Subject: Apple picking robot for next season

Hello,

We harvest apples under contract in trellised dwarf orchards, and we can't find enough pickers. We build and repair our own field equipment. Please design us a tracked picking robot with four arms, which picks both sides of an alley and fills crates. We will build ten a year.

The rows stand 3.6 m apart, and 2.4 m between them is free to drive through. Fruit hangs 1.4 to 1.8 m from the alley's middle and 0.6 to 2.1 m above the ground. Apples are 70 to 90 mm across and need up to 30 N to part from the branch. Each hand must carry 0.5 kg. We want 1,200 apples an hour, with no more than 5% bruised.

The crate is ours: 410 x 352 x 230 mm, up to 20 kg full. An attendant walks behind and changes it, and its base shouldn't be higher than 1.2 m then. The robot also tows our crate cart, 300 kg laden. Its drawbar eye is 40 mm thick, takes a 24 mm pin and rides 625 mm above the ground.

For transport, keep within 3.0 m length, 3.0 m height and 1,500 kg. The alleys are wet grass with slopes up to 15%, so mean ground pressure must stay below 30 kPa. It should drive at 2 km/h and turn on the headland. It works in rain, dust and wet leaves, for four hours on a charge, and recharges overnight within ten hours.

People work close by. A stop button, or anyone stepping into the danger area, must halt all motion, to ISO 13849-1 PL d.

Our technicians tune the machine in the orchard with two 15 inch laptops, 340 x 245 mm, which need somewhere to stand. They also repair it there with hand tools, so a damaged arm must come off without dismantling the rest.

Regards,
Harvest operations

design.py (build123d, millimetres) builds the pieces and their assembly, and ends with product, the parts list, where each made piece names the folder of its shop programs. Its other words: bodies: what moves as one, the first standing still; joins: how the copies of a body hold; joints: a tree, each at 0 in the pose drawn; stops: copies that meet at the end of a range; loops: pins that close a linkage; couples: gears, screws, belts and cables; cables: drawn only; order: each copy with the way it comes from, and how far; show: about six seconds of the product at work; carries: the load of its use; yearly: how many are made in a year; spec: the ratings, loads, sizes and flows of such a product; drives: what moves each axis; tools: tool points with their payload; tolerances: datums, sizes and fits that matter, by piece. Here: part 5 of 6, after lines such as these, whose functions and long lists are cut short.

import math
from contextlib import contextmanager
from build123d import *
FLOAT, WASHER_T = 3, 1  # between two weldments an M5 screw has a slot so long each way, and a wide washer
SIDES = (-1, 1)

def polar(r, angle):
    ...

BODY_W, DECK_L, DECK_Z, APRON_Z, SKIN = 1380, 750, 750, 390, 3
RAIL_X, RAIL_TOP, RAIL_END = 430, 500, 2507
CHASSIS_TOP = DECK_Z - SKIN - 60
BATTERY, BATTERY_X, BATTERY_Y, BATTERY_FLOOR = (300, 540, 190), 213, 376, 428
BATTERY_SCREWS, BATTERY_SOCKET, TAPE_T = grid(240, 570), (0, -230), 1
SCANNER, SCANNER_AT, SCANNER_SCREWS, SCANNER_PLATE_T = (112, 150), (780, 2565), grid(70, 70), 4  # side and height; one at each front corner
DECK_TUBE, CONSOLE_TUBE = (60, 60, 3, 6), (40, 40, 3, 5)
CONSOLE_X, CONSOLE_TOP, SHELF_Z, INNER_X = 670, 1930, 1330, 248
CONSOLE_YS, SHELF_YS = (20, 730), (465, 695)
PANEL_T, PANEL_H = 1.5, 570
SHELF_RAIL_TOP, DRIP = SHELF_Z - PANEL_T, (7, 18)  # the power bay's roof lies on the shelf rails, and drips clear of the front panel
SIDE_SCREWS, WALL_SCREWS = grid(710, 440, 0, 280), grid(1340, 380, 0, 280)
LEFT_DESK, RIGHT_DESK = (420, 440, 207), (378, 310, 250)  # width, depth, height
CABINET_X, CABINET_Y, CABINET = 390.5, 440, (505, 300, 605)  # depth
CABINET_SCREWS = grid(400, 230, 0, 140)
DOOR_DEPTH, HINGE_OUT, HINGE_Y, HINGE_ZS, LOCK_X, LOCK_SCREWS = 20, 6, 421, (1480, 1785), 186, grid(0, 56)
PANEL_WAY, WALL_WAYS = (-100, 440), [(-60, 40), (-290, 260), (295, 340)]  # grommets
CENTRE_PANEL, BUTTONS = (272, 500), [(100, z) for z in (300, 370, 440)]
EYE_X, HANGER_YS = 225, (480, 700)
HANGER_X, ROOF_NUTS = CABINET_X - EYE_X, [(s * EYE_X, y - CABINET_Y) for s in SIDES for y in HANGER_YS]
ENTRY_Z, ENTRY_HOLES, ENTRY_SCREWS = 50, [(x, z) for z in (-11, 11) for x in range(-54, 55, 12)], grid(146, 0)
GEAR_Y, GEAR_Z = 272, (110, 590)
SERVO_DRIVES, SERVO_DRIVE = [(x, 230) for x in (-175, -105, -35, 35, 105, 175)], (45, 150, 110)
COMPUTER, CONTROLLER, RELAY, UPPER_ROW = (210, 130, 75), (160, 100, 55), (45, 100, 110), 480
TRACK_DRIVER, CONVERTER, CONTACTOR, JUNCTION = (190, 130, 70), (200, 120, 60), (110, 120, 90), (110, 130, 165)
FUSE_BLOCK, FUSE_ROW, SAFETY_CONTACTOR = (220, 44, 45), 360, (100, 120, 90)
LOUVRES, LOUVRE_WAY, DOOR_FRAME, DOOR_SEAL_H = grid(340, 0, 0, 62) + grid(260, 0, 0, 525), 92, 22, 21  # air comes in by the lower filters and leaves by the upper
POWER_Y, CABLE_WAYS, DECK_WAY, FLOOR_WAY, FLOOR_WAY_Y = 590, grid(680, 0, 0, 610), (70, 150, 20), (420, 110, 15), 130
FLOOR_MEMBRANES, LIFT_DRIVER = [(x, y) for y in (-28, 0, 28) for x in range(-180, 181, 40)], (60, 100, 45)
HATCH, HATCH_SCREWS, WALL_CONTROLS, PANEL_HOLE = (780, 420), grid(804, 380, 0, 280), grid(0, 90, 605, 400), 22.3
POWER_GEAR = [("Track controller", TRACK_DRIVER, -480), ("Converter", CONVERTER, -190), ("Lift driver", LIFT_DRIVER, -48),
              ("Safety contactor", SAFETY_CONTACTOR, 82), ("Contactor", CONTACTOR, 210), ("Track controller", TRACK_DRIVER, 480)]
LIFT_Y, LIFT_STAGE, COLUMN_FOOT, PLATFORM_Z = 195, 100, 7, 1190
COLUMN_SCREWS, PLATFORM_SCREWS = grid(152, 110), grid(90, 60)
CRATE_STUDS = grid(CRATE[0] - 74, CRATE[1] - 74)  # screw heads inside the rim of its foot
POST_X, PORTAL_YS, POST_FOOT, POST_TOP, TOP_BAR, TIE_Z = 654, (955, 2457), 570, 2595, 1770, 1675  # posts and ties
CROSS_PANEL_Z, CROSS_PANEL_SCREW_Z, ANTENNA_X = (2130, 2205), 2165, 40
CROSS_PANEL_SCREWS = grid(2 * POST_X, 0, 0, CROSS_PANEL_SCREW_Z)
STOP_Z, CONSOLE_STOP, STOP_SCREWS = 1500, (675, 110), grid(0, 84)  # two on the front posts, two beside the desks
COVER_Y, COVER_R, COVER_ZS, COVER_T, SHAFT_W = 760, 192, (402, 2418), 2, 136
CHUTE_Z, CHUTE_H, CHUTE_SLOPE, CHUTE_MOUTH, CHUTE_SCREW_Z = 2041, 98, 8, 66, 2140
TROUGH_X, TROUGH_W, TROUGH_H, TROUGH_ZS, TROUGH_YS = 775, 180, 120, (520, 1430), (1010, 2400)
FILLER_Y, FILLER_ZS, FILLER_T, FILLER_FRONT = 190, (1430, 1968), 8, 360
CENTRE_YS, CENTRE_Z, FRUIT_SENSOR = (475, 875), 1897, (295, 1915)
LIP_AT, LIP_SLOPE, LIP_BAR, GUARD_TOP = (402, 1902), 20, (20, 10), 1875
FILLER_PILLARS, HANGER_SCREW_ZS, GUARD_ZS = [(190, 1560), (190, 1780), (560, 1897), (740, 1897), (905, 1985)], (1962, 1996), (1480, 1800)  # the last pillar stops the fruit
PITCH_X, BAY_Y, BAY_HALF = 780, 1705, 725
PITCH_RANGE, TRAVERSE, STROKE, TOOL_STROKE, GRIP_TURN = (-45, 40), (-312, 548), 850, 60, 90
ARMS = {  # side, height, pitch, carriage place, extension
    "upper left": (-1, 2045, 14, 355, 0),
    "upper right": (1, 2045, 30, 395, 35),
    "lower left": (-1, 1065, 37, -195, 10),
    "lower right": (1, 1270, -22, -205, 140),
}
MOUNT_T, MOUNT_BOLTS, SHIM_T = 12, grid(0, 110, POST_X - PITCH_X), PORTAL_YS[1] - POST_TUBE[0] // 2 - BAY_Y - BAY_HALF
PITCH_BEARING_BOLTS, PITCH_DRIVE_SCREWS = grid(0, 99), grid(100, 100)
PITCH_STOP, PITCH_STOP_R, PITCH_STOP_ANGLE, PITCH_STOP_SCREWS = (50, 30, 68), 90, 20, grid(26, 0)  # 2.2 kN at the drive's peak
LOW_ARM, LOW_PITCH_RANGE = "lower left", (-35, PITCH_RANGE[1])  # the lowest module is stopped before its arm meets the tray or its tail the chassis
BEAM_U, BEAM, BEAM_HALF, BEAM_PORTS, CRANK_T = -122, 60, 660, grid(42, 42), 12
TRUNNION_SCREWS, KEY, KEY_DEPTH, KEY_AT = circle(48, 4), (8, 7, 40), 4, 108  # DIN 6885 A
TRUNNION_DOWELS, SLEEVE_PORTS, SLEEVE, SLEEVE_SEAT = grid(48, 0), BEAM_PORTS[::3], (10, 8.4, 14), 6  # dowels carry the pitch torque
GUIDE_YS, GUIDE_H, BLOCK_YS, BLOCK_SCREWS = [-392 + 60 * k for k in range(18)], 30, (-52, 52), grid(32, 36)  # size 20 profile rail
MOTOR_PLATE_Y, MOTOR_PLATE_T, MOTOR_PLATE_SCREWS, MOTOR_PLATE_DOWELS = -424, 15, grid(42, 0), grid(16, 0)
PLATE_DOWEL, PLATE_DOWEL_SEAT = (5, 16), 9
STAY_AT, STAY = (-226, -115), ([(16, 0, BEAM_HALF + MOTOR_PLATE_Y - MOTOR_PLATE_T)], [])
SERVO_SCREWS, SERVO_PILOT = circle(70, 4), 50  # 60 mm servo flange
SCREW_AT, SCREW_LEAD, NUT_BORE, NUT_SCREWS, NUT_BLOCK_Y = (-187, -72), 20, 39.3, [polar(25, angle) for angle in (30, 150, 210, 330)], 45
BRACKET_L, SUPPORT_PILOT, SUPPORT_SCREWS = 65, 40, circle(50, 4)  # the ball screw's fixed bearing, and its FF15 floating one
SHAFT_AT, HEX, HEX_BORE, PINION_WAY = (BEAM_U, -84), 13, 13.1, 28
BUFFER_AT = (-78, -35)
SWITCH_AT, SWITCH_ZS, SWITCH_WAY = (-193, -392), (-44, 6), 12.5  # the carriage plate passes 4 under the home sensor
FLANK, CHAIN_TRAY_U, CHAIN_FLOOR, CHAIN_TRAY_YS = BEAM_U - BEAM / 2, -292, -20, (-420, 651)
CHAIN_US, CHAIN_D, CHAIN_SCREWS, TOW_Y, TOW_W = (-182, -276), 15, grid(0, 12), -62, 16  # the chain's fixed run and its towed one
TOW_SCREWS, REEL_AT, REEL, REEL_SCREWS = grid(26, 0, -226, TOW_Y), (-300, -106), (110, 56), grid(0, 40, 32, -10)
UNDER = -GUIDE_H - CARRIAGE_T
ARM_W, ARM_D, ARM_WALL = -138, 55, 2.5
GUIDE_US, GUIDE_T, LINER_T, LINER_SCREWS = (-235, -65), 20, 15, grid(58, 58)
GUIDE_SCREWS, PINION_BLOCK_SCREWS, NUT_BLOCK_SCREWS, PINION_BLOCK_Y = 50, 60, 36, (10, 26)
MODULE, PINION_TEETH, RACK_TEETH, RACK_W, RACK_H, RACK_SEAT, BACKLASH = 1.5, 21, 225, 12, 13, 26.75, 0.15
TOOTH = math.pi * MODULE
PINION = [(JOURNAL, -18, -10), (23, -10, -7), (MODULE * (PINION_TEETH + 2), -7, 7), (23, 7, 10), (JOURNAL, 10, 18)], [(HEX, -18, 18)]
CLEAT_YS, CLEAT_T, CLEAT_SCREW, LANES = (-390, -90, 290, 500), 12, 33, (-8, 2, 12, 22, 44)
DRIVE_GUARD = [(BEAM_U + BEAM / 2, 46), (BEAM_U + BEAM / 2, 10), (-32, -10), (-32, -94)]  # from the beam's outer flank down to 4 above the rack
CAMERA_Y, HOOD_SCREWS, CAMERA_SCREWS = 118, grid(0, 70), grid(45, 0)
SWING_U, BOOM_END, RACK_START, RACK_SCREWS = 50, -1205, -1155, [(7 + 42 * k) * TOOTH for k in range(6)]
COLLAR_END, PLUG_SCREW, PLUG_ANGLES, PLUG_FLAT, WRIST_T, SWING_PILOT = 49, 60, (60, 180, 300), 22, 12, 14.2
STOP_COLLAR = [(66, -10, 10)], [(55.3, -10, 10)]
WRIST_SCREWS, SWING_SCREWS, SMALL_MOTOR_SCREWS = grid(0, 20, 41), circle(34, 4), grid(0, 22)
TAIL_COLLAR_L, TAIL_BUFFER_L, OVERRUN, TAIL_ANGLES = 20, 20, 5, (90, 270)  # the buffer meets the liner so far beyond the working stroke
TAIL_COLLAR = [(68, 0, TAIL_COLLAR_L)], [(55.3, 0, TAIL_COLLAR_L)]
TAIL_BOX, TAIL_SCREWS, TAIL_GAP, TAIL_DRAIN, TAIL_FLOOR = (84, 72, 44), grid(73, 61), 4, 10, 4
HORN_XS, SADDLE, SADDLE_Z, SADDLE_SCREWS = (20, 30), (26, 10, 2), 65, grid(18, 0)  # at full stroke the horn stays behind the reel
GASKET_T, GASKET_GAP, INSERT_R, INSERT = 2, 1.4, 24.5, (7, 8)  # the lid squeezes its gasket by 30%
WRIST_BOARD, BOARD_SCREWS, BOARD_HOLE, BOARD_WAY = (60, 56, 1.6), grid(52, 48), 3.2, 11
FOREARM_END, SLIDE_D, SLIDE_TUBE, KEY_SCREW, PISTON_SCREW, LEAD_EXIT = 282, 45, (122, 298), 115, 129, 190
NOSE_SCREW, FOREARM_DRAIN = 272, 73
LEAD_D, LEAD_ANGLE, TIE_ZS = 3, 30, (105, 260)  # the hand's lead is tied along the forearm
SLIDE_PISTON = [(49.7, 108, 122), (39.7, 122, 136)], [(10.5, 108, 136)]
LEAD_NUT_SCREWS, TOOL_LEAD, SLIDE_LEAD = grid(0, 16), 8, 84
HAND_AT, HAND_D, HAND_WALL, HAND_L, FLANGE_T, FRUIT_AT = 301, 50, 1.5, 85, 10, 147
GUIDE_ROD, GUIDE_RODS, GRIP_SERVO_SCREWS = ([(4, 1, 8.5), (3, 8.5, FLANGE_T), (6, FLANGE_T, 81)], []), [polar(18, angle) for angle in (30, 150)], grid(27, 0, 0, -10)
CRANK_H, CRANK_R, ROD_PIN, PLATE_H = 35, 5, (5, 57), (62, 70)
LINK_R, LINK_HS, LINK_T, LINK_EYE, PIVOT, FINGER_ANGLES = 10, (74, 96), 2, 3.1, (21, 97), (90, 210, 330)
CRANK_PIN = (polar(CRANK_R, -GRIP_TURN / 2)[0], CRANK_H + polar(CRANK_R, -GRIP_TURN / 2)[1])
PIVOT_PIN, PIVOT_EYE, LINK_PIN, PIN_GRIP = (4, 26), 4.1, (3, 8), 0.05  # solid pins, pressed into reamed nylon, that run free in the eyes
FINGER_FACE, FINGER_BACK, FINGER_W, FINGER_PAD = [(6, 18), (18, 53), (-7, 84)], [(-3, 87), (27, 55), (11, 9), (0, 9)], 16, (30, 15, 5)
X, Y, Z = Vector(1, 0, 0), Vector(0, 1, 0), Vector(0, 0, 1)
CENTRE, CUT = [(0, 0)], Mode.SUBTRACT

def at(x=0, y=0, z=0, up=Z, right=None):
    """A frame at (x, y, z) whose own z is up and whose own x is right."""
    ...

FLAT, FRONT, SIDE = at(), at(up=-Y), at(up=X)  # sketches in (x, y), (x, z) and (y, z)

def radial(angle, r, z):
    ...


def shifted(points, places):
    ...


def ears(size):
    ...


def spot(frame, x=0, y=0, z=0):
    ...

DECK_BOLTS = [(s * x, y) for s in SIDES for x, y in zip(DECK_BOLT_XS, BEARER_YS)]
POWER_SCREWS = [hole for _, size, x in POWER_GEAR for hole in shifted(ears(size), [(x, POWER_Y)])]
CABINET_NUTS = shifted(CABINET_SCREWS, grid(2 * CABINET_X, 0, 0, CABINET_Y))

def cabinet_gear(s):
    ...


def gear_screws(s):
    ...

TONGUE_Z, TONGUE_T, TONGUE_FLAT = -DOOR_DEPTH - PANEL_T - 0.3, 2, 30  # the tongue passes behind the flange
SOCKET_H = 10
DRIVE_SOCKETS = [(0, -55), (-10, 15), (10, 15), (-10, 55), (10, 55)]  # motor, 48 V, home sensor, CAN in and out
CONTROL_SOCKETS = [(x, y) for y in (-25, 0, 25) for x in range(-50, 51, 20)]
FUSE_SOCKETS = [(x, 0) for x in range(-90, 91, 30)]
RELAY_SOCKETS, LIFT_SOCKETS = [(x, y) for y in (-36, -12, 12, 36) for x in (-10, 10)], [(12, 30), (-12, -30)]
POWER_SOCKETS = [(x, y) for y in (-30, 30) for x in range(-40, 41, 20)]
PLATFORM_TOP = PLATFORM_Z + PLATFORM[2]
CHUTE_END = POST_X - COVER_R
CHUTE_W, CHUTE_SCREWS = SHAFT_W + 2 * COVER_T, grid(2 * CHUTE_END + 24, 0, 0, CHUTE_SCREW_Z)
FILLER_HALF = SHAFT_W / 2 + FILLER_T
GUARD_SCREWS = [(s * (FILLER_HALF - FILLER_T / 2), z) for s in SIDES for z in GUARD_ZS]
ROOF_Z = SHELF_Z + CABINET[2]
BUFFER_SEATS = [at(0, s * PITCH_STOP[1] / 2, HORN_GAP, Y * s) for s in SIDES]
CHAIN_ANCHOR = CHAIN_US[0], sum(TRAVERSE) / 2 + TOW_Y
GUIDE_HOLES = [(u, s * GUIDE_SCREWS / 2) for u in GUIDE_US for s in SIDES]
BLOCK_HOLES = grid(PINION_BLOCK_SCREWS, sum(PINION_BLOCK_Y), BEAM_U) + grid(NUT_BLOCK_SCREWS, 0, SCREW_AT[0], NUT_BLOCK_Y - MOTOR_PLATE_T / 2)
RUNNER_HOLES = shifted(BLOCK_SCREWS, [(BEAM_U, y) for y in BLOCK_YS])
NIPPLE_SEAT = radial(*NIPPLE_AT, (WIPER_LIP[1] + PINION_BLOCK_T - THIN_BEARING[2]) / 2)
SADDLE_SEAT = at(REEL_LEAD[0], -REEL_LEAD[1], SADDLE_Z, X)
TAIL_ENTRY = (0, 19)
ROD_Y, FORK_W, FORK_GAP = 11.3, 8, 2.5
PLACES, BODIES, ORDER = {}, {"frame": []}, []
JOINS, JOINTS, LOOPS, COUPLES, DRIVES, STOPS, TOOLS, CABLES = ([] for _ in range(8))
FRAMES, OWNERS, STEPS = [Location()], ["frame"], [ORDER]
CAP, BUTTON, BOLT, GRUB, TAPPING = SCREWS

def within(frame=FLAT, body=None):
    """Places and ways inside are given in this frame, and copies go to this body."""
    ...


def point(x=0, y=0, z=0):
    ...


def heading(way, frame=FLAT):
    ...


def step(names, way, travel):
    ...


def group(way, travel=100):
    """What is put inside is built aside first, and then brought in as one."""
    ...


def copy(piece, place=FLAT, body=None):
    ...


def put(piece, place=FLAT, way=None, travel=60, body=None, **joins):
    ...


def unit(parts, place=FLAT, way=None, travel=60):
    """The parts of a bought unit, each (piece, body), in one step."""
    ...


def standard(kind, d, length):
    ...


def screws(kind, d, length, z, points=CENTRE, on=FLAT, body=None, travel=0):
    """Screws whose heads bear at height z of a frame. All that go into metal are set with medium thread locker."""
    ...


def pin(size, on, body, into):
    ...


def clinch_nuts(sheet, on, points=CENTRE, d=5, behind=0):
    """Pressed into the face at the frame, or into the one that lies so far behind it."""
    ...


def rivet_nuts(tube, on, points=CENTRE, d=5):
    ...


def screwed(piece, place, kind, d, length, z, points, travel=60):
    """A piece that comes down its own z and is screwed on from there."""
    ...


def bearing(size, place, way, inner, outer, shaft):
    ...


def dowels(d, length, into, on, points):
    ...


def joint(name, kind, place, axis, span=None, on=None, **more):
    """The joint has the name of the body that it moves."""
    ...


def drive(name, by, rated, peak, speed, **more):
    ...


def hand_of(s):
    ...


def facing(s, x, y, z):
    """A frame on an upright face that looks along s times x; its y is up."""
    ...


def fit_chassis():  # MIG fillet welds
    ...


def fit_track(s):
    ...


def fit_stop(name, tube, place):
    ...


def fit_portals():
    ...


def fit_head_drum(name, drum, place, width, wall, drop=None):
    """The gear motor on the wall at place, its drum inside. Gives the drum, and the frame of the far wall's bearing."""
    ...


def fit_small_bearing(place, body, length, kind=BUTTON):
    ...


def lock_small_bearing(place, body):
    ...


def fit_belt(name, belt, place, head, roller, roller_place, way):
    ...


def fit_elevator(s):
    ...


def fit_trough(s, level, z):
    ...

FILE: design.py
def fit_console():
    x, z, shelf = BODY_W / 2 - 30, CHASSIS_TOP + 30, SHELF_RAIL_TOP - 20
    with group(-Y, 800):
        rear = put("Deck end", at(-x, 30, z, X))
        sides = [put("Deck side", at(s * x, 30, z, Y, X * -s), Z, 80, weld=rear) for s in SIDES]
        front = put("Deck end", at(x, DECK_L - 30, z, -X, -Y), Z, 80, weld=sides)
        joist = put("Deck joist", at(0, 60, z, Y, -X), Z, 80, weld=[rear, front])
        deck = put("Deck plate", Pos(0, 0, DECK_Z - SKIN), Z, weld=[rear, front, joist, *sides])
        rails = []
        for s in SIDES:
            posts = [put(post, at(s * CONSOLE_X, y, DECK_Z, Z, way), Z, weld=deck) for post, y, way in zip(("Console post", "Wall post"), CONSOLE_YS, (Y, -Y))]
            rails.append(put("Side rail", at(s * CONSOLE_X, 40, shelf, Y, X * s), X * s, weld=posts))
            put("Top rail", at(s * CONSOLE_X, CONSOLE_YS[0], CONSOLE_TOP - 20, Y, -Z), Z, weld=posts)
            for post, y in zip(posts, CONSOLE_YS):
                rivet_nuts(post, facing(s, s * BODY_W / 2, y, DECK_Z), [(0, v) for _, v in SIDE_SCREWS[:2]])
            rivet_nuts(posts[1], at(s * CONSOLE_X, DECK_L, DECK_Z, Y, -X), [(0, v) for _, v in WALL_SCREWS[:2]])
        posts = [put("Shelf post", Pos(u, y, DECK_Z), Z, weld=deck) for u, y in ((-INNER_X, SHELF_YS[0]), (INNER_X, SHELF_YS[0]), (INNER_X, CONSOLE_YS[0]))]
        shelves = [put("Shelf rail", at(20 - CONSOLE_X, y, shelf, X), Z, weld=rails + more) for y, more in zip(SHELF_YS, (posts[:2], []))]
        put("Shelf arm", at(INNER_X, 0, shelf, Y), Z, weld=[posts[2], shelves[0]])
        wall = put("Console wall", at(0, SHELF_YS[0] + 20 + PANEL_T, DECK_Z, -Y), Y, weld=[deck, shelves[0]])
        for name, (w, deep, h), s in (("Left desk", LEFT_DESK, -1), ("Right desk", RIGHT_DESK, 1)):
            put(name, Pos(s * (CONSOLE_X - 22 - w / 2), SHELF_YS[0] - 23 - deep, DECK_Z + h), -Y, 460, weld=deck)
        roof = put("Bay roof", Pos(0, 0, SHELF_Z), [Z * 30, Y * -200, X * 1400], weld=shelves + rails)
        for rail, y in zip(shelves, SHELF_YS):
            rivet_nuts(rail, Pos(0, 0, SHELF_RAIL_TOP), [nut for nut in CABINET_NUTS if nut[1] == y], 6)
        for s, rail in zip(SIDES, rails):
            fit_stop(f"rear {hand_of(s)} stop", rail, at(s * CONSOLE_STOP[0], CONSOLE_STOP[1], SHELF_RAIL_TOP, Z, -X))
        for d, places in ((6, shifted(COLUMN_SCREWS, [(0, LIFT_Y)])), (4, POWER_SCREWS)):
            clinch_nuts(deck, Pos(0, 0, DECK_Z), places, d, SKIN)
        with within(Pos(0, SHELF_YS[0] - 15, SHELF_Z)):
            panel = put("Centre panel", FLAT, Z, weld=roof)
            for place in BUTTONS:
                put("Pilot lamp", FRONT * Pos(*place), -Y)
                put("Panel nut", FRONT * at(*place, -PANEL_T, -Z), Y)
            put("Grommet", FRONT * Pos(*PANEL_WAY), -Y, press=panel)
        for u, v in WALL_WAYS:
            put("Grommet", at(u, SHELF_YS[0] + 20, DECK_Z + v, -Y), -Y, 20, press=wall)
        for name, (u, v) in zip(("Charging socket", "Main switch"), WALL_CONTROLS):
            with within(at(u, SHELF_YS[0] + 20, DECK_Z + v, -Y)):
                put(name, FLAT, Z)
                put("Panel nut", at(z=-PANEL_T, up=-Z), -Z)
        for place in CABLE_WAYS:
            put("Deck edging", Pos(*place, DECK_Z), Z, press=deck)
        for name, size, u in POWER_GEAR:
            screwed(name, at(u, POWER_Y, DECK_Z, Z, -X), BUTTON, 4, 8, 3, ears(size))
        with within(at(0, DECK_L, DECK_Z, Y, -X)):
            with group([Y * -20, Z * 100]):
                clinch_nuts(put("Front panel"), Pos(0, 0, PANEL_T), HATCH_SCREWS, 5, PANEL_T)
                screwed("Service hatch", Pos(0, 0, PANEL_T), BUTTON, 5, 8, PANEL_T, HATCH_SCREWS)
            screws(BUTTON, 5, 12, PANEL_T, WALL_SCREWS)
    for u, y in DECK_BOLTS:
        put(standard(CAP, 10, 20), Pos(u, y, CHASSIS_TOP + DECK_TUBE[2]), [Z * 300, Y * -120] + [X * u / 2] * (y > POWER_Y))

def fit_cabinet(s):
    (w, deep, h), door, lock = CABINET, f"{hand_of(s)} door", f"{hand_of(s)} lock"
    hinges = [(s * (w / 2 + HINGE_OUT), HINGE_Y - CABINET_Y, z - SHELF_Z) for z in HINGE_ZS]
    with within(Pos(s * CABINET_X, CABINET_Y, SHELF_Z)):
        with group([Z * 4, Y * -310, X * -20 * s, Z * 620]):
            clinch_nuts(plate := put("Gear plate"), at(y=GEAR_Y, up=-Y), gear_screws(s), 4, COVER_T)
            shell = put("Cabinet shell", FLAT, Z, 620, weld=plate)
            floor = put("Cabinet floor", FLAT, -Z, weld=shell)
            for z in (SKIN + DOOR_FRAME / 2, h - SKIN - DOOR_FRAME / 2):
                put("Door ledge", at(0, 0, z, Y), -Y, weld=shell)
            with group(Z):
                clinch_nuts(put("Cabinet roof", Pos(0, 0, h - SKIN), weld=shell), Pos(0, 0, h), ROOF_NUTS, 6, SKIN)
            for place in hinges:
                put("Hinge pin half", Pos(place), X * s, weld=shell)
            put(f"{hand_of(s).title()} floor entry", Pos(0, FLOOR_WAY_Y, SKIN), Z, press=floor)
            for x, z in LOUVRES:
                put("Filter louvre", at(x, deep, z, Y, -X), Y, glue=shell)
            clinch_nuts(shell, entry := at(0, deep, ENTRY_Z, Y, -X), ENTRY_SCREWS, 3, PANEL_T)
            screwed(f"{hand_of(s).title()} cable entry", entry, BUTTON, 3, 10, 6, ENTRY_SCREWS)
            step([copy("Lifting eye", Pos(s * EYE_X, y - CABINET_Y, h)) for y in HANGER_YS], Z, 15)
        screws(BUTTON, 6, 20, SKIN, CABINET_SCREWS, travel=200)
        for name, size, x, z in cabinet_gear(s):
            screwed(name, at(x, GEAR_Y, z, -Y), BUTTON, 4, 8, 3, ears(size), 300)
        front = at(0, -DOOR_DEPTH, h / 2, Y, X * s)
        keyhole = front * at(LOCK_X - CABINET_X, 0, 0, -Z, -X)
        with group([Z * 25, Y * -40, X * -20 * s, Y * -450]), within(body=door):
            leaf = put("Cabinet door", front)
            for place in hinges:
                put("Hinge eye half", Pos(place), X * s, weld=leaf)
            put("Door seal", front, Y, glue=leaf)
            with within(keyhole):
                clinch_nuts(leaf, FLAT, LOCK_SCREWS, 3, PANEL_T)
                parts = unit([("Lock body", None), ("Lock handle", lock)] + [("Lock keys", lock)] * (s < 0), FLAT, Z)[:2]
                screws(BUTTON, 3, 8, 4, LOCK_SCREWS)
                joint(lock, "hinge", (0, 0, -8), Z, (0, 90), holds_by=parts)
        for piece, z in (("Lock tongue", TONGUE_Z), (standard(BUTTON, 5, 8), TONGUE_Z - TONGUE_T)):
            put(piece, keyhole * at(z=z, up=-Z), [Y * 115, X * 100 * s, Z * -420, X * 500 * s], body=lock)
        joint(door, "hinge", hinges[0], Z * s, (0, 90), lifts_off=True, after={lock: 90, "lift": -LIFT_STAGE})
    screwed("Side panel", facing(s, s * BODY_W / 2, DECK_L / 2, DECK_Z), BUTTON, 5, 12, PANEL_T, SIDE_SCREWS)


def fit_lift():
    with within(Pos(0, LIFT_Y, DECK_Z + COLUMN_FOOT)):
        stages = [copy(f"Column {name}", Pos(0, 0, k * LIFT_STAGE), body) for k, (name, body) in enumerate((("base", None), ("middle", "lift stage"), ("top", "lift")))]
        step(stages, Z, 60)
        screws(BUTTON, 6, 16, 0, COLUMN_SCREWS)
        joint("lift stage", "slide", (0, 0, 160), Z, (-LIFT_STAGE, 0))
        drive(joint("lift", "slide", (0, 0, 260), Z, (-LIFT_STAGE, 0), "lift stage"), stages[1:], 800, 1000, 10, brake=True)
        COUPLES.append({"follows": "lift stage", "drive": "lift", "ratio": 1, "between": stages[1:], "unit": True})
    with within(Pos(0, LIFT_Y, PLATFORM_TOP), "lift"):
        with group(Z):
            clinch_nuts(platform := put("Platform", at(up=-Z)), FLAT, CRATE_STUDS, 5, SKIN)
            screws(CAP, 5, 8, 0, CRATE_STUDS)
        screws(BUTTON, 6, 12, 0, PLATFORM_SCREWS)
        put("Crate", FLAT, Z, rests=platform)


def fit_filler():
    axles = FILLER_PILLARS + [(FILLER_Y, FILLER_ZS[0]), (CENTRE_YS[0], CENTRE_Z)]

    def side(s):
        put("Filler side", at(s * (FILLER_HALF - FILLER_T / 2) - FILLER_T / 2, up=X))
        for y in HANGER_YS:
            put("Filler hanger", at(s * FILLER_HALF, y, ROOF_Z, Y * -s, X * s), X * s)
            screws(BUTTON, 6, 20, -SHAFT_W / 2, [(0, z) for z in HANGER_SCREW_ZS], facing(-s, 0, y, 0))

    with group(Z, 700):
        side(-1)
        step([copy("Pillar", at(-SHAFT_W / 2, y, z, X)) for y, z in FILLER_PILLARS], X, 60)
        seats = []
        for name, (y, z), tail, run in (("filler", (FILLER_Y, FILLER_ZS[1]), axles[-2], Z), ("centre", (CENTRE_YS[1], CENTRE_Z), axles[-1], Y)):
            head, seat = fit_head_drum(f"{name} belt", "Head drum", facing(-1, -FILLER_HALF, y, z), SHAFT_W, FILLER_T)
            fit_belt(f"{name} belt", f"{name.title()} belt", at(0, *tail, X, run), head, "Tail", at(-SHAFT_W / 2, *tail, X), X)
            seats.append((seat, f"{name} belt"))
        with group(X), within(SIDE * Pos(*LIP_AT) * Rot(0, 0, LIP_SLOPE)):
            put("Filler lip", at(y=LIP_BAR[1] / 2, up=Y), Y, glue=put("Lip bar"))
        with group(X):
            side(1)
        for s in SIDES:
            screws(BUTTON, 8, 20, FILLER_HALF, [(s * y, z) for y, z in axles], facing(s, 0, 0, 0))
            screws(BUTTON, 5, 20, FILLER_HALF, on=facing(s, 0, *LIP_AT))
        put("Fruit sensor", facing(-1, -FILLER_HALF, *FRUIT_SENSOR), -X, 20)
        for seat in seats:
            fit_small_bearing(*seat, 12)
            lock_small_bearing(*seat)
        with group([Z * -60, Y * 120]):
            put("Guard liner", FLAT, Z - Y, glue=put("Filler guard"))
        screws(BUTTON, 4, 10, COVER_T, GUARD_SCREWS, at(0, FILLER_FRONT, 0, Y, -X))
    screws(BUTTON, 6, 20, ROOF_Z + 12, [(s * HANGER_X, y) for s in SIDES for y in HANGER_YS])


def fit_chute():
    cheeks = at(0, COVER_Y, 0, -Y), at(0, COVER_Y + CHUTE_W + WASHER_T, 0, Y, -X)  # wider than the covers by a washer
    c, n = polar(1, CHUTE_SLOPE)
    ramps = [at(s * CHUTE_MOUTH, COVER_Y + (CHUTE_W + WASHER_T) / 2, CHUTE_Z + 5, Vector(-s * n, 0, c), Vector(s * c, 0, n)) for s in SIDES]
    with group(Z, 600):
        cheek = put("Chute cheek", cheeks[0])
        floors = [put("Chute floor", ramp, Y, weld=cheek) for ramp in ramps]
        put("Chute cheek", cheeks[1], Y, weld=floors)
        for ramp, floor in zip(ramps, floors):
            put("Chute liner", ramp * Pos(0, 0, COVER_T), Z, 120, glue=floor)
    for place in CHUTE_SCREWS:
        put("Wide washer", cheeks[1] * Pos(*place, -WASHER_T), Z, 80)
        for on in cheeks:
            screwed("Wide washer", on * Pos(*place, COVER_T), BUTTON, 5, 10, WASHER_T, CENTRE, 20)
    with within(Pos(0, PORTAL_YS[0] + 25)):
        for k, (x, z) in enumerate(CROSS_PANEL_SCREWS, 1):
            rivet_nuts(f"Portal post-{k}", at(x, 0, z, Y), d=6)
        with group(Y, 10):
            clinch_nuts(put("Cross panel"), Pos(ANTENNA_X, 24, CROSS_PANEL_Z[1]), behind=COVER_T)
        screws(BUTTON, 6, 16, COVER_T, CROSS_PANEL_SCREWS, at(up=Y, right=-X))
        put("Antenna", Pos(ANTENNA_X, 24, CROSS_PANEL_Z[1]), Z)


def fit_hand(arm):
    """Servo, rocker, rod, plate, links and fingers on the spindle's flange."""
    grip, rod, plate = (f"{arm} {name}" for name in ("grip", "grip rod", "grip plate"))
    servo = unit([("Grip servo", None), ("Grip rocker", grip)], FLAT, Z)
    screws(CAP, 3, 10, FLANGE_T + 3, GRIP_SERVO_SCREWS)
    drive(joint(grip, "hinge", (0, 4, CRANK_H), -Y, (0, GRIP_TURN)), servo, 1.2, 1.5, 300)
    step([copy("Guide rod", Pos(*place)) for place in GUIDE_RODS], Z, 40)
    run = Vector(*ROD_PIN) - Vector(*CRANK_PIN)
    put("Grip rod", at(CRANK_PIN[0], ROD_Y, CRANK_PIN[1], -Y, Vector(run.X, 0, run.Y)), Y, 20, rod)
    joint(rod, "hinge", (CRANK_PIN[0], ROD_Y, CRANK_PIN[1]), -Y, on=grip)
    joint(plate, "slide", (*GUIDE_RODS[0], PLATE_H[0]), Z, (0, 2 * (CRANK_H - CRANK_PIN[1])))
    with group(Z, 40):
        slider = put("Grip plate", body=plate)
        for k, angle in enumerate(FINGER_ANGLES, 1):
            with within(Rot(0, 0, angle)):
                put("Finger link", at(LINK_R, 0, LINK_HS[0], -Y, Z), Z, 20, f"{arm} link {k}")
                pin(LINK_PIN, at(LINK_R, 0, LINK_HS[0], Y if angle < 300 else -Y), plate, slider)
                joint(f"{arm} link {k}", "hinge", (LINK_R, 0, LINK_HS[0]), Y, on=plate)
    pin(LINK_PIN, at(ROD_PIN[0], ROD_Y, ROD_PIN[1], Y), plate, slider)
    LOOPS.append({"between": [rod, plate], "at": point(ROD_PIN[0], ROD_Y, ROD_PIN[1]), "axis": heading(Y)})
    put("Lead grommet", radial(90, HAND_D / 2, 20), Y, 10, press=put("Hand shell", FLAT, Z, 110))
    palm = screwed("Palm", FLAT, CAP, 3, 16, 91, GUIDE_RODS, 30)
    put("Palm sensor", FLAT, Z, 30, glue=palm)
    for k, angle in enumerate(FINGER_ANGLES, 1):
        name, face = f"{arm} finger {k}", [Vector(*p) for p in FINGER_FACE]
        with within(Rot(0, 0, angle)):
            with group(Z, 30), within(at(PIVOT[0], 0, PIVOT[1], -Y), name):
                finger = put("Finger")
                for low, tip in zip(face, face[1:]):
                    put("Finger pad", at(*(low + tip) / 2, Z.cross(tip - low), tip - low), -X, 20, glue=finger)
            pin(PIVOT_PIN, at(PIVOT[0], 0, PIVOT[1], Y), None, palm)
            pin(LINK_PIN, at(LINK_R, 0, LINK_HS[1], Y), name, finger)
            joint(name, "hinge", (PIVOT[0], 0, PIVOT[1]), Y)
            LOOPS.append({"between": [f"{arm} link {k}", name], "at": point(LINK_R, 0, LINK_HS[1]), "axis": heading(Y)})
    TOOLS.append({"on": palm, "at": point(0, 0, FRUIT_AT), "payload_kg": 0.5})


def fit_forearm(arm):
    """Twist and tool slide in the forearm's tube, with the hand. Belongs to the swing's body."""
    swing, slide, twist, lead = (f"{arm} {name}" for name in ("swing", "tool slide", "twist", "lead screw"))
    with within(body=slide):
        housing = put("Twist housing")
        motor = unit([("Twist motor", None), ("Twist shaft", twist)], FLAT, -Z)
        screws(CAP, 3, 10, 266, SMALL_MOTOR_SCREWS)
        with within(Pos(0, 0, HAND_AT)):
            with group(Z):
                spindle = put("Twist spindle", body=twist)
                put("Lip seal", Pos(0, 0, -8), -Z, 30, press=housing)  # a fork under the flange pushes it flush
                for z in (-16, -23):
                    JOINS.append([bearing(6804, Pos(0, 0, z), -Z, twist, slide, spindle), housing, "glue"])
                put("Circlip", Pos(0, 0, -24.25), -Z, 10, twist, snap=spindle)
            screws(GRUB, 4, 16, 0, on=radial(90, 18.5, 6), body=twist)
            drive(joint(twist, "hinge", (0, 0, -16), Z, (-180, 180)), motor, 1.2, 2, 360)
        tube = put("Slide tube", Rot(0, 0, 180), -Z, 110, glue=housing)
        put("Nose ring", FLAT, -Z, 200, swing)
        put("Lead grommet", radial(180, SLIDE_D / 2, LEAD_EXIT), -X, 20, press=tube)
        with group(-Z, 30):
            put("Slide piston", Rot(0, 0, 180))
            nut = put("Lead nut", FLAT, -Z, 20)
            screws(CAP, 3, 12, -104, LEAD_NUT_SCREWS, at(up=-Z))
        for angle in (0, 180):
            screws(BUTTON, 3, 10, 0, on=radial(angle, SLIDE_D / 2, PISTON_SCREW))
    tube = put("Forearm tube", FLAT, -Z, 200)
    for angle in PLUG_ANGLES:
        screws(BUTTON, 3, 4, 0, on=radial(angle, ARM_D / 2, NOSE_SCREW))
    put("Lead grommet", radial(0, ARM_D / 2, SLIDE_LEAD), X, 20, press=tube)
    for z in TIE_ZS:
        put("Cable tie", Rot(0, 0, LEAD_ANGLE) * Pos(0, 0, z), "tied", tie=tube)
    screws(CAP, 4, 10, 0, on=radial(180, SLIDE_PISTON[0][0][0] / 2, KEY_SCREW), body=slide)
    with group(-Z, 150):
        put("Tube plug")
        motor = unit([("Slide motor", None), ("Lead screw", lead)], FLAT, Z)
        screws(BUTTON, 3, 25, -33, SMALL_MOTOR_SCREWS, at(up=-Z))
    for angle in PLUG_ANGLES:
        screws(BUTTON, 4, 8, 0, on=radial(angle, ARM_D / 2, PLUG_SCREW))
    drive(joint(slide, "slide", (0, 0, 200), Z, (0, TOOL_STROKE)), motor, 80, 130, 200)
    COUPLES.append({"follows": joint(lead, "hinge", (0, 0, 86), Z), "drive": slide, "ratio": -360 / TOOL_LEAD, "between": [motor[1], nut], "unit": True})
    screwed("Wrist plate", at(PLUG_FLAT, 0, 0, X, Z), BOLT, 6, 25, WRIST_T, WRIST_SCREWS)
    with within(Pos(0, 0, HAND_AT), twist):
        fit_hand(arm)


def fit_gland(name, place, wall):
    with within(place):
        put(name, FLAT, Z, 30)
        put(f"{name} nut", at(z=-wall, up=-Z), -Z, 45)


def fit_tail():
    """The outer stop and the wrist board's box, on the arm tube's end. Gives the buffer."""
    lid = TAIL_BOX[2] + GASKET_GAP
    with group(-Z), within(Pos(0, 0, BOOM_END)):
        buffer = put("Tail buffer", Pos(0, 0, TAIL_COLLAR_L), Z, glue=put("Tail collar"))
    with within(at(z=BOOM_END - TAIL_GAP, up=-Z)):
        cross_holes = [radial(angle, 0, -TAIL_GAP - TAIL_COLLAR_L / 2) for angle in TAIL_ANGLES]
        with group(Z):
            box = put("Tail box")
            for hole in cross_holes:
                with within(hole):
                    put("Threaded insert", Pos(0, 0, INSERT_R), Z, 12, press=box)
            fit_gland("Floor gland", at(up=-Z), TAIL_FLOOR)
        for hole in cross_holes:
            screws(BUTTON, 6, 20, TAIL_COLLAR[0][0][0] / 2, on=hole)
        screwed("Wrist board", Pos(0, 0, 12), TAPPING, 2.9, 9.5, WRIST_BOARD[2], BOARD_SCREWS)
        put("Tail gasket", Pos(0, 0, lid - GASKET_GAP), Z, 20, glue=box)
        with group(Z):
            put("Tail lid", Pos(0, 0, lid))
            fit_gland("Lid gland", Pos(*TAIL_ENTRY, lid + SKIN), SKIN)
        screws(TAPPING, 2.9, 9.5, lid + SKIN, TAIL_SCREWS)
        screwed("Lead saddle", SADDLE_SEAT, TAPPING, 2.9, 9.5, SADDLE[2], SADDLE_SCREWS, 20)
    return buffer


def fit_carriage(arm, out):
    """The carriage with its guides, arm tube, wrist and pinion; out is the telescope's extension."""
    telescope, swing, gear = (f"{arm} {name}" for name in ("telescope", "swing", "pinion"))
    plate = put("Carriage plate", Pos(0, 0, UNDER))
    liners = []
    for u, s in zip(GUIDE_US, SIDES):
        put("Guide yoke", at(u - GUIDE_T / 2, 0, ARM_W, X), -Z)
        liners.append(screwed("Guide liner", facing(s, u + s * GUIDE_T / 2, 0, ARM_W), CAP, 5, 30, LINER_T, LINER_SCREWS))
    screws(CAP, 6, 20, -GUIDE_H, GUIDE_HOLES)
    joint(telescope, "slide", (sum(GUIDE_US) / 2, 0, ARM_W), X, (-out, STROKE + OVERRUN - out))
    with within(boom_frame(out), telescope):
        with group(Z, 1170):
            put("Arm tube")
            rack = put("Rack", Pos(RACK_SEAT, 0, RACK_START), X)
            seat = math.sqrt((ARM_D / 2 - ARM_WALL) ** 2 - 3.8**2)  # the heads bear inside the tube
            screws(BUTTON, 4, 8, -seat, [(0, RACK_START + z) for z in RACK_SCREWS], facing(-1, 0, 0, 0))
            put("Tube plug", Rot(0, 180, 0), Z)
            collar_d, collar_back, _ = STOP_COLLAR[0][0]
            with group(Z), within(Pos(0, 0, -PLUG_SCREW)):
                inner_buffer = put("Tail buffer", at(z=collar_back, up=-Z), -Z, glue=put("Stop collar"))
            for angle in PLUG_ANGLES:
                screws(BUTTON, 4, 16, 0, on=radial(angle, collar_d / 2, -PLUG_SCREW))
        buffer = fit_tail()
        under = at(-PLUG_FLAT, 0, 0, -X, -Z)
        screwed("Wrist plate", under, BOLT, 6, 25, WRIST_T, WRIST_SCREWS)
        actuator = unit([("Swing actuator", None), ("Swing output", swing)], SIDE, X)
        screws(BUTTON, 4, 20, WRIST_T, SWING_SCREWS, under)
        drive(joint(swing, "hinge", (14, 0, 0), X, (-90, 90)), actuator, 8, 16, 180)
        with within(body=swing):
            with group(X):
                fit_forearm(arm)
            screws(BUTTON, 4, 20, PLUG_FLAT + WRIST_T, SWING_SCREWS, SIDE)
    STOPS.extend({"joint": telescope, "at": end, "between": pair} for end, pair in ((-out, [inner_buffer, liners[1]]), (STROKE + OVERRUN - out, [buffer, liners[0]])))
    put("Pinion wick", at(BEAM_U, 0, SHAFT_AT[1], -Y), Y, 100, glue=plate)
    pinion = put("Pinion", pinion_frame(out), Y, 100, gear)
    for s in SIDES:
        ring = bearing(6804, at(BEAM_U, s * PINION_BLOCK_Y[0], SHAFT_AT[1], Y * s), Y * s, gear, None, pinion)
        put("Shaft wiper", pinion_frame(out) * at(z=s * PINION[0][-1][2], up=Z * s), Y * s, body=gear, glue=pinion)
        with group(Y * s, 90), within(at(BEAM_U, s * PINION_BLOCK_Y[1], SHAFT_AT[1], Y * -s, X * s)):
            put("Pinion block", press=ring)
            with within(NIPPLE_SEAT):
                put("Grease nipple", Rot(0, 0, -90), Z, 10)
    put("Nut block", at(SCREW_AT[0], NUT_BLOCK_Y, SCREW_AT[1], -Y), Y)
    screws(CAP, 5, 20, -GUIDE_H, BLOCK_HOLES)
    with group(Z):
        put("Tow bracket")
        put("Cable reel", reel := Pos(*REEL_AT, -GUIDE_H), -Z)
        screws(BUTTON, 5, 10, SKIN, REEL_SCREWS, reel)
        put("Chain end", at(CHAIN_US[1], TOW_Y, TOW_W - SKIN, -Z), Y)
        screws(BUTTON, 3, 8, TOW_W, CHAIN_SCREWS, Pos(CHAIN_US[1], TOW_Y))
    screws(BUTTON, 5, 12, SKIN - GUIDE_H, TOW_SCREWS)
    joint(gear, "hinge", (BEAM_U, 14, SHAFT_AT[1]), Y)
    COUPLES.append({"follows": gear, "drive": telescope, "ratio": -360 / (PINION_TEETH * TOOTH), "between": [pinion, rack]})
    return pinion


def boom_frame(out):
    return at(SWING_U + out, 0, ARM_W, X, Z)


def pinion_turn(out):
    """Turned so far, a gap takes the rack's nearest tooth."""
    return -360 / PINION_TEETH * ((SWING_U + out + RACK_START - BEAM_U) / TOOTH % 1)


def pinion_frame(out):
    return at(BEAM_U, 0, SHAFT_AT[1], Y, -Z) * Rot(0, 0, pinion_turn(out))


def module_frame(s, z):
    return at(s * PITCH_X, BAY_Y, z, Z, X * s)


def fit_beam(arm, s, place, out):
    """The beam with rail, carriage, both sliding drives, chain tray, crank plates and trunnions."""
    traverse, screw, shaft = (f"{arm} {name}" for name in ("traverse", "ball screw", "hexagon shaft"))
    back, seam, flank = MOTOR_PLATE_Y - MOTOR_PLATE_T, Pos(BEAM_U, MOTOR_PLATE_Y - MOTOR_PLATE_T / 2), facing(-1, FLANK, 0, 0)
    beam = put("Beam", at(BEAM_U, 0, BEAM / 2, -Y))
    rivet_nuts(beam, Pos(BEAM_U, CAMERA_Y, BEAM), HOOD_SCREWS)
    rivet_nuts(beam, flank, [(-y, CLEAT_SCREW) for y in CLEAT_YS])
    outer, guard_screws = facing(1, DRIVE_GUARD[0][0], 0, 0), [(y, CLEAT_SCREW) for y in CLEAT_YS]
    rivet_nuts(beam, outer, guard_screws)
    below = at(BEAM_U, 0, 0, -Z, -X)
    screwed("Guide rail", below, CAP, 5, 16, 9, [(0, y) for y in GUIDE_YS])
    step([copy("Guide carriage", below * Pos(0, place + y), traverse) for y in BLOCK_YS], Y, BEAM_HALF - place + 100)
    with within(Pos(0, place), traverse):
        with group(-Z):
            pinion = fit_carriage(arm, out)
        screws(CAP, 5, 16, -UNDER, RUNNER_HOLES, at(up=-Z))
    joint(traverse, "slide", (BEAM_U, place, -12), Y, [end - place for end in TRAVERSE])
    with group(-Z):
        plate = put("Motor plate", at(0, MOTOR_PLATE_Y, 0, -Y))
        with within(seam * Pos(0, 0, -PLATE_DOWEL_SEAT)):
            dowels(*PLATE_DOWEL, plate, FLAT, MOTOR_PLATE_DOWELS[:1])
            put("Diamond pin", Pos(*MOTOR_PLATE_DOWELS[1]), Z, 20, press=plate)
        unit([("Fixed end bracket", None), ("Fixed end rings", screw)], at(SCREW_AT[0], back, SCREW_AT[1], -Y), -Y)
        screws(CAP, 5, 25, MOTOR_PLATE_Y, SERVO_SCREWS, along := at(SCREW_AT[0], 0, SCREW_AT[1], Y))
    screws(CAP, 6, 75, BEAM, MOTOR_PLATE_SCREWS, seam)
    put("Buffer", at(BUFFER_AT[0], MOTOR_PLATE_Y, BUFFER_AT[1], Y), Y, 20)
    support = at(SCREW_AT[0], BEAM_HALF, SCREW_AT[1], -Y)
    with group(Y, 1200):  # the bearing is pressed on while the screw's drive end stands on the anvil
        step(parts := [copy("Ball screw", along, screw), copy("Ball nut", along * Pos(0, 0, place + NUT_BLOCK_Y), traverse)], None, 0)
        JOINS.append([unit([("Floating end ring", screw), ("Floating end outer ring", None)], support, Y, 20)[0], parts[0], "press"])
    screws(CAP, 5, 20, place + NUT_BLOCK_Y + 10, NUT_SCREWS, along, traverse)
    put("Ball screw lock nut", along, -Y, 80, screw)
    COUPLES.append({"follows": screw, "drive": traverse, "ratio": -360 / SCREW_LEAD, "between": parts, "unit": True})
    couplings = []
    for axis, rotor, body, (u, w), y, speed in (("traverse", "Traverse rotor", screw, SCREW_AT, back - BRACKET_L, 800), ("telescope", "Telescope output", shaft, SHAFT_AT, back, 990)):
        coupling, turn = ("Coupling", FLAT) if body == screw else ("Hexagon coupling", Rot(0, 0, 90 - pinion_turn(out)))
        with within(at(u, y, w, -Y, -X)):
            with group(Z, 80):
                step(motor := [copy(f"{axis.title()} servo"), copy(rotor, turn, body)], None, 0)
                couplings.append(put(coupling, turn * at(z=-MOTOR_PLATE_T - 1, up=-Z), -Z, 20, body, clamp=motor[1]))
            screws(CAP, 5, 20, 8, SERVO_SCREWS)
        drive(f"{arm} {axis}", motor, 300, 900, speed, brake=True)
        joint(body, "hinge", (u, BEAM_HALF - 3, w), Y)
    JOINS.append([parts[0], couplings[0], "clamp"])
    bar = put("Hexagon shaft", pinion_frame(out), Y, 1100, shaft, clamp=couplings[1])
    COUPLES.append({"follows": shaft, "drive": f"{arm} pinion", "ratio": 1, "between": [bar, pinion]})
    with within(at(STAY_AT[0], back, STAY_AT[1], -Y)):
        put("Motor stay", FLAT, Z, 20)
        screws(BUTTON, 8, 30, MOTOR_PLATE_T, on=at(up=-Z))
    with group(Y, 1100):
        put("Chain tray")
        put("Chain end", Pos(*CHAIN_ANCHOR, CHAIN_FLOOR + PANEL_T), Z)
        screws(BUTTON, 3, 6, 0, CHAIN_SCREWS, at(*CHAIN_ANCHOR, CHAIN_FLOOR, -Z))
        put("Home sensor", at(*SWITCH_AT, CHAIN_FLOOR, -Z), -Z)
        put("Sensor nut", Pos(*SWITCH_AT, CHAIN_FLOOR + PANEL_T), Z)
    for y in CLEAT_YS:
        screwed("Cable cleat", flank * Pos(-y, 0, PANEL_T), BUTTON, 5, 25, CLEAT_T, [(0, CLEAT_SCREW)], 20)
    seat = at(SHAFT_AT[0], BEAM_HALF, SHAFT_AT[1], -Y)
    horned = "Low arm crank plate" if arm == LOW_ARM else "Drive crank plate"
    for e in SIDES:
        sleeves = [put("Dowel sleeve", at(BEAM_U + u, e * (BEAM_HALF - SLEEVE_SEAT), BEAM / 2 + w, Y * e), Y * e, 20, press=beam) for u, w in SLEEVE_PORTS]
        with group(Y * e, 40):
            crank = put(horned if e == s else "Crank plate", at(0, e * (BEAM_HALF + CRANK_T / 2) + CRANK_T / 2, 0, -Y), press=sleeves)
            if e == s:
                dowels(6, 20, crank, at(y=e * (BEAM_HALF + CRANK_T), up=Y * -e), TRUNNION_DOWELS)
            put("Drive trunnion" if e == s else "Idle trunnion", at(0, e * BEAM_HALF, 0, Y * e), Y * -e, 150)
            screws(CAP, 6, 20, 8 - BEAM_HALF, TRUNNION_SCREWS, at(up=Y * -e))
            if e > 0:
                put("Buffer", at(BUFFER_AT[0], BEAM_HALF, BUFFER_AT[1], -Y), -Y, 20)
                fit_small_bearing(seat, shaft, 16)
                screwed("Floating end housing", support, BUTTON, 5, 20, 9, SUPPORT_SCREWS)
        screws(BUTTON, 8, 35, BEAM_HALF + CRANK_T, BEAM_PORTS, at(BEAM_U, 0, BEAM / 2, Y * e))
    screws(BUTTON, 8, 30, BEAM_HALF + CRANK_T, [STAY_AT], FRONT)
    lock_small_bearing(seat, shaft)
    put("Drive guard", FLAT, Z, 170)
    screws(BUTTON, 5, 12, PANEL_T, guard_screws, outer)
    with within(Pos(BEAM_U, CAMERA_Y, BEAM)):
        screwed("Camera hood", FLAT, BUTTON, 5, 12, COVER_T, HOOD_SCREWS)
        put("Depth camera", at(20, 0, 26, X), X)
        screws(BUTTON, 3, 6, -18, CAMERA_SCREWS, at(0, 0, 26, -X))


def fit_pitch_stop(s):
    with within(Rot(0, 0, s * PITCH_STOP_ANGLE) * Pos(PITCH_STOP_R, 0)):
        put("Pitch stop", FLAT, Z)
        screws(CAP, 10, 35, MOUNT_T, PITCH_STOP_SCREWS, at(up=-Z))
        for e, seat in zip(SIDES, BUFFER_SEATS):
            put("Pitch buffer", seat, Y * e, 20)


def fit_arm(arm):
    (s, z, angle, place, out), pitch = ARMS[arm], f"{arm} pitch"
    tilt, (c, n) = Rot(0, -angle, 0), polar(1, angle)
    with within(module_frame(s, z)):
        with group(Vector(c, 0, n), 1250):
            with within(tilt, pitch):
                fit_beam(arm, s, place, out)
            for e in SIDES:
                with group(Y * e, 130):
                    put("Drive mount plate" if e == s else "Mount plate", at(0, e * (BAY_HALF - MOUNT_T / 2) + MOUNT_T / 2, 0, -Y))
                    with within(at(0, e * (BAY_HALF - MOUNT_T), 0, Y * -e)):
                        unit([("Pitch bearing housing", None), ("Pitch bearing insert", pitch)], FLAT, Z)
                        step([copy("Plain washer", Pos(*hole, 16)) for hole in PITCH_BEARING_BOLTS], Z, 40)
                        screws(BOLT, 12, 30, 18.5, PITCH_BEARING_BOLTS)
                        if e == s:
                            fit_pitch_stop(e)
                screws(GRUB, 6, 5, 0, on=at(0, e * (BAY_HALF - MOUNT_T), 0, Y * -e) * radial(45, 17.5, 31.5), body=pitch, travel=80)
        put("Mount shim", at(y=s * BAY_HALF, up=Y * s), -X)
        for e in SIDES:  # from inside the bay, so that a module comes off with the elevators in place
            screws(BOLT, 10, 30, MOUNT_T - BAY_HALF, MOUNT_BOLTS, at(up=Y * -e), travel=30)
        with within(tilt * at(0, s * BEAM_HALF, 0, Y * s), pitch):
            put("Parallel key", at(12.5 - KEY_DEPTH, 0, KEY_AT, X), X, 20)
            output = copy("Pitch output", Pos(0, 0, BAY_HALF - BEAM_HALF))
        with within(at(0, s * BAY_HALF, 0, Y * s, X * -s)):
            step(parts := [copy("Pitch drive"), output], Z, 100)
            screws(CAP, 8, 20, 12, PITCH_DRIVE_SCREWS)
        screws(GRUB, 6, 6, 0, on=tilt * at(0, s * BAY_HALF, 0, Y * s) * radial(90, 18.5, 86), body=pitch)
        ends = LOW_PITCH_RANGE if arm == LOW_ARM else PITCH_RANGE
        drive(joint(pitch, "hinge", (0, s * (BAY_HALF - 25), 0), -Y, [end - angle for end in ends]), parts, 70, 200, 45, brake=True)


def fit_loose_things():
    left, right = DECK_Z + LEFT_DESK[2], DECK_Z + RIGHT_DESK[2]
    put("Rucksack", Pos(-465, 335, left), -Y, 450, "rucksack")
    joint("rucksack", "slide", (-465, 335, left), Z, (0, 1100), loose=True)
    put("Laptop", Pos(-448, 0, left), -Y, 300, rests="Left desk-1")
    put("Router", Pos(437, 410, right), -Y, 450, rests="Right desk-1")
    put("Laptop", Pos(459, 133, right), -Y, 400, rests="Right desk-1")
    put("Network plug", at(1290, -60, 10, X), Z)
    put("Mouse", Pos(552, 70, DECK_Z), -Y, 120, rests="Deck plate-1")


fit_chassis()
for side in SIDES:
    fit_track(side)
fit_portals()
for arm_name in ARMS:
    fit_arm(arm_name)
for side in SIDES:
    fit_elevator(side)
    for level_name, level_z in zip(("lower", "upper"), TROUGH_ZS):
        fit_trough(side, level_name, level_z)
fit_console()
for side in SIDES:
    fit_cabinet(side)
fit_lift()
fit_filler()
fit_chute()
fit_loose_things()


# ---------------------------------------------------------------- harness
OWNER = {name: body for body, names in BODIES.items() for name in names}

DEVICES = {"Servo drive": (SERVO_DRIVE, DRIVE_SOCKETS), "Vision computer": (COMPUTER, CONTROL_SOCKETS), "Motion controller": (CONTROLLER, CONTROL_SOCKETS), "Safety relay": (RELAY, RELAY_SOCKETS),
           "Track controller": (TRACK_DRIVER, POWER_SOCKETS), "Converter": (CONVERTER, POWER_SOCKETS), "Contactor": (CONTACTOR, POWER_SOCKETS), "Conveyor driver": (JUNCTION, POWER_SOCKETS),
           "Safety contactor": (SAFETY_CONTACTOR, POWER_SOCKETS), "Fuse block": (FUSE_BLOCK, FUSE_SOCKETS), "Lift driver": (LIFT_DRIVER, LIFT_SOCKETS)}
POWER, MOTOR, SIGNAL = "#d8641e rubber", "black rubber", "#7c7f85 rubber"
RISER_Y, RAIL_LANE, FRONT_LANE, LOOP = 912, RAIL_X - 40, RAIL_END + 40, 450
USED, SPARE_MEMBRANES = {}, [(s * CABINET_X + x, CABINET_Y + FLOOR_WAY_Y + y) for s in SIDES for x, y in FLOOR_MEMBRANES]


def via(x, y, z, body=None):
    return [(body or OWNERS[-1], Vector(*point(x, y, z)))]


def run(*places, body=None):
    return [corner for place in places for corner in via(*place, body)]


def port(piece, number, place, way, lead=32):
    """A cable's end on a copy, and the first corner in front of it."""
    frame = PLACES[piece][number - 1]
    return [(OWNER[f"{piece}-{number}"], Vector(*spot(frame, *Vector(*place) + way * k))) for k in (0, lead)]


def next_free(key):
    USED[key] = USED.get(key, -1) + 1
    return USED[key]


def socket(piece, number=1, k=None):
    size, sockets = DEVICES[piece]
    k = next_free((piece, number)) if k is None else k
    return port(piece, number, (*sockets[k], size[2] + SOCKET_H), Z, 36 + 4 * k)


def cable(d, finish, start, end):
    """Two runs, each given from its own plug, joined; every corner is rounded to 3.5 diameters."""
    corners = start + end[::-1]
    corners = corners[:1] + [b for a, b in zip(corners, corners[1:]) if (b[1] - a[1]).length > 1]
    legs = [b[1] - a[1] for a, b in zip(corners, corners[1:])]
    cuts = [0, *(3.5 * d * math.tan(math.radians(min(a.get_angle(b), 170)) / 2) + 1 for a, b in zip(legs, legs[1:])), 0]
    fits = [min(1, 0.98 * leg.length / (a + b + 0.01)) for leg, a, b in zip(legs, cuts, cuts[1:])]
    through = []
    for k, (body, corner) in enumerate(corners):
        back = cuts[k] * min(fits[max(k - 1, 0):k + 1])
        for leg, way in ((k - 1, -1), (k, 1)):
            if 0 <= leg < len(legs):
                along = legs[leg].normalized()
                through.append([body, [round(v, 2) for v in corner + along * way * back], [round(v, 4) for v in along]])
    CABLES.append({"d": d, "finish": finish, "through": through})


def pair(d, start, end, spread=0.37):
    """Plus and minus as single cores, side by side."""
    for s, finish in zip(SIDES, (MOTOR, POWER)):
        aside, runs = Vector(1, 1, -1) * (spread * d * s), []
        for (body, plug), *rest in (start, end):
            way = (rest[0][1] - plug).normalized()
            runs.append([(body, plug + aside - way * aside.dot(way))] + [(body, p + aside) for body, p in rest])
        cable(d, finish, *runs)


def slack(a, b, way):
    """The two corners that make a loop of full length between two holds."""
    return [(body, p + way * (LOOP - (a[1] - b[1]).length) / 2) for body, p in (a, b)]


def in_bay(piece, number=1):
    """From a socket in the power bay up to its cable's own level."""
    start = socket(piece, number)
    p = start[-1][1]
    return start[:1] + via(p.X, p.Y, 960 + 11 * (next_free("bay") % 12))


def to_bay(start):
    """From a socket in a cabinet down through the nearest spare membrane in its floor."""
    p, front = start[-1][1], CABINET_Y + 105
    x, y = min(SPARE_MEMBRANES, key=lambda place: math.dist(place, (p.X, front)))
    SPARE_MEMBRANES.remove((x, y))
    return start[:1] + run((p.X, front, p.Z), (x, y, SHELF_Z + 110), (x, y, 1220 - 9 * (next_free("floor") % 10)))


def out_back(s, start):
    """From a socket in a cabinet through its entry plate to the riser between the elevators."""
    k = next_free(("entry", s))
    p, x, z = start[-1][1], s * CABINET_X + ENTRY_HOLES[k][0], SHELF_Z + ENTRY_Z + ENTRY_HOLES[k][1]
    return start[:1] + run((p.X, CABINET_Y + 115, p.Z), (p.X, CABINET_Y + 115, z), (x, CABINET_Y + 250, z), (x, RISER_Y - 10 * (2 * k // len(ENTRY_HOLES)), z))


def rise(route, z):
    p = route[-1][1]
    return route + via(p.X, p.Y, z)


def along_rail(s, route):
    """Down the riser and forward along the chassis rail."""
    z = RAIL_TOP - 15 - 10 * next_free(("rail", s))
    return route + run((s * (RAIL_LANE - 10), RISER_Y - 40, 1150), (s * RAIL_LANE, RISER_Y - 40, z)), z


def wire_power():
    way_x, way_y = CABLE_WAYS[1]
    for k, s in enumerate(SIDES, 1):
        pair(14, port("Battery", k, (*BATTERY_SOCKET, BATTERY[2] - 15), Z, 70) + run((s * (way_x - 10), way_y, 673), (s * (way_x - 10), way_y, 940)), in_bay("Contactor"))
        pair(11, in_bay("Contactor"), in_bay("Track controller", k))
        cable(5, SIGNAL, to_bay(socket("Motion controller")) if s < 0 else in_bay("Track controller"), in_bay("Track controller", k))
        down = in_bay("Track controller", k) + run((s * way_x, 665, 950), (s * way_x, 665, 560), (s * way_x, 790, 560), (s * way_x, 790, 402))
        motor, lane = port("Track motor", 3 - k, (0, 0, 276), Z, 70), RAIL_LANE - 20 + 12 * s
        cable(20, MOTOR, down + run((lane, 790 if s < 0 else 650, 402), (lane, motor[0][1].Y + 90, 402)), motor)
        first = 6 * k - 5
        pair(11, in_bay("Contactor"), to_bay(socket("Fuse block", k)), 0.5)
        for n in range(first, first + 6):
            fuse = socket("Fuse block", k)[:1]
            pair(5, fuse + via(fuse[0][1].X, CABINET_Y + 112, fuse[0][1].Z), socket("Servo drive", n, 1))
        cable(5, SIGNAL, to_bay(socket("Motion controller")), to_bay(socket("Servo drive", first, 3)))
        for n in range(first, first + 5):
            cable(5, SIGNAL, socket("Servo drive", n, 4), socket("Servo drive", n + 1, 3))
        lamp = port("Tail lamp", k, (0, 0, -14), -Z, 70)
        cable(5, MOTOR, rise(lamp, 715) + run((s * way_x, way_y - 50, 715), (s * way_x, way_y - 50, 930)), in_bay("Converter"))
    pair(7, in_bay("Contactor"), in_bay("Converter"))
    for piece in ("Contactor", "Safety contactor", "Converter"):
        cable(5, SIGNAL, in_bay(piece), to_bay(socket("Safety relay")))
    cable(5, SIGNAL, socket("Safety relay"), socket("Motion controller")[:1] + via(-CABINET_X, CABINET_Y + 115, SHELF_Z + UPPER_ROW - 25))
    pair(7, in_bay("Converter"), in_bay("Safety contactor"))
    pair(7, in_bay("Safety contactor"), to_bay(socket("Motion controller")), 0.5)
    for piece in ("Motion controller", "Vision computer"):
        cable(8, MOTOR, in_bay("Converter"), to_bay(socket(piece)))
    for d, piece in ((6, "Main switch"), (10, "Charging socket")):
        cable(d, MOTOR, port(piece, 1, (0, 0, -34), -Z, 110), in_bay("Contactor"))
    cable(8, SIGNAL, to_bay(socket("Motion controller")), to_bay(socket("Vision computer")))
    ends = (port("Column base", 1, (-60, 64, 8), Y), port("Laptop", 1, (158, 225, 8), Y), port("Router", 1, (-120, 0, 90), -X, 22))
    feeds = ((7, in_bay("Lift driver")), (5, to_bay(socket("Motion controller"))), (5, to_bay(socket("Vision computer"))))
    for (x, z), end, (d, feed) in zip(WALL_WAYS, ends, feeds):
        cable(d, MOTOR, rise(end + run((x, SHELF_YS[0] - 35, DECK_Z + z), (x, SHELF_YS[0] + 50, DECK_Z + z)), min(feed[-1][1].Z, 1130)), feed)
    cable(7, MOTOR, in_bay("Lift driver"), to_bay(socket("Motion controller")))
    trail = run((470, 330, 1278), (630, -20, 1280), (712, -25, 1290), (790, -30, 930), (860, -35, 690), (1050, -45, 330), (1220, -55, 130))
    cable(7, "white rubber", port("Router", 1, (-100, -18, 268), -Y, 30) + trail, port("Network plug", 1, (0, 0, 0), -Z, 30))
    lamps = [port("Pilot lamp", k, (0, 0, -34), -Z, 25) for k in (1, 2, 3)]
    for a, b in zip(lamps, lamps[1:]):
        cable(6, SIGNAL, a, b)
    cable(6, SIGNAL, out_back(-1, socket("Motion controller")), lamps[0][:1] + via(BUTTONS[0][0], RISER_Y, SHELF_Z + BUTTONS[0][1]))
    low = CENTRE_Z - 80
    cable(4, MOTOR, out_back(1, socket("Vision computer")), port("Antenna", 1, (0, 0, -8), -Z, 130) + run((ANTENNA_X, PORTAL_YS[0] + 49, low), (ANTENNA_X, RISER_Y + 10, low), (ANTENNA_X, RISER_Y + 10, TIE_Z - 100)))


def wire_stops():
    glands = [port("Stop box", k, (13, -46, 22), -Y, 40) for k in (1, 2, 3, 4)]
    for s, front, rear in zip(SIDES, glands, glands[2:]):
        def to_riser(z):
            """Along the side rail, and between cabinet and post."""
            x, gap = s * (CONSOLE_X - 23.5), COVER_Y - 5
            return rear + run((s * CONSOLE_X, 280, z), (s * CONSOLE_X, 600, z), (x, 680, z), (x, gap, z), (s * (CHUTE_END - 12), gap, z), (s * (CHUTE_END - 12), RISER_Y - 60, z))

        route, z = along_rail(s, to_riser(SHELF_Z + 4))
        cable(5, SIGNAL, route + run((s * RAIL_LANE, FRONT_LANE, z), (s * RAIL_LANE, FRONT_LANE, 620)), rise(front[:1], 620))
        cable(5, SIGNAL, out_back(-1, socket("Safety relay")), to_riser(SHELF_Z + 10))
    cable(5, SIGNAL, rise(glands[0][:1], 590), rise(glands[1][:1], 590))
    for k, s in enumerate(SIDES, 1):
        route, z = along_rail(s, out_back(-1, socket("Safety relay")))
        cable(6, SIGNAL, route + via(s * RAIL_LANE, SCANNER_AT[1], z), port("Safety scanner", k, (-SCANNER[0] / 2 - 14, 0, -30), -X, 60))


def wire_conveyors():
    def motor(k, lead=32):
        return port("Gearmotor", k, (0, -132, 62), -Y, lead)

    def driver(s, z):
        return rise(socket("Conveyor driver", (s + 3) // 2), z)

    gap = COVER_Y - 5
    for s, first, hang in ((-1, 1, [(-622, 715, 2100), (-606, gap, 1950), (-606, gap, 1800)]), (1, 4, [(700, 715, 2090), (712, gap, 1950), (712, gap, 1800)])):
        cable(8, MOTOR, motor(first) + run(*hang, (s * 300, gap, 1800)), driver(s, 1800))
        for k in (first + 1, first + 2):
            route, z = along_rail(s, driver(s, 1500))
            end, y = motor(k), PORTAL_YS[1] - 62
            cable(7, MOTOR, route + run((s * RAIL_LANE, y - 30, z), (s * RAIL_LANE, y, RAIL_TOP + 45), (s * 600, y, RAIL_TOP + 45), (s * 600, y, end[1][1].Z)), end)
    x, z = PANEL_WAY[0], SHELF_Z + PANEL_WAY[1]
    cable(8, MOTOR, motor(7, 60) + run((x - 15, FILLER_Y + 30, z - 90), (x, FILLER_Y + 130, z), (x, COVER_Y, z), (x - 60, COVER_Y + 20, z - 70)), driver(-1, z - 70))
    cable(8, MOTOR, motor(8, 45), driver(1, 1720))
    cable(4, SIGNAL, port("Fruit sensor", 1, (0, 0, 36), Z) + run((-144, 380, ROOF_Z + 18), (-144, COVER_Y, ROOF_Z + 18)), socket("Conveyor driver"))
    for s in SIDES:
        cable(9, MOTOR, rise(out_back(-1, socket("Motion controller")), 1620 + 20 * s), driver(s, 1620 + 20 * s))
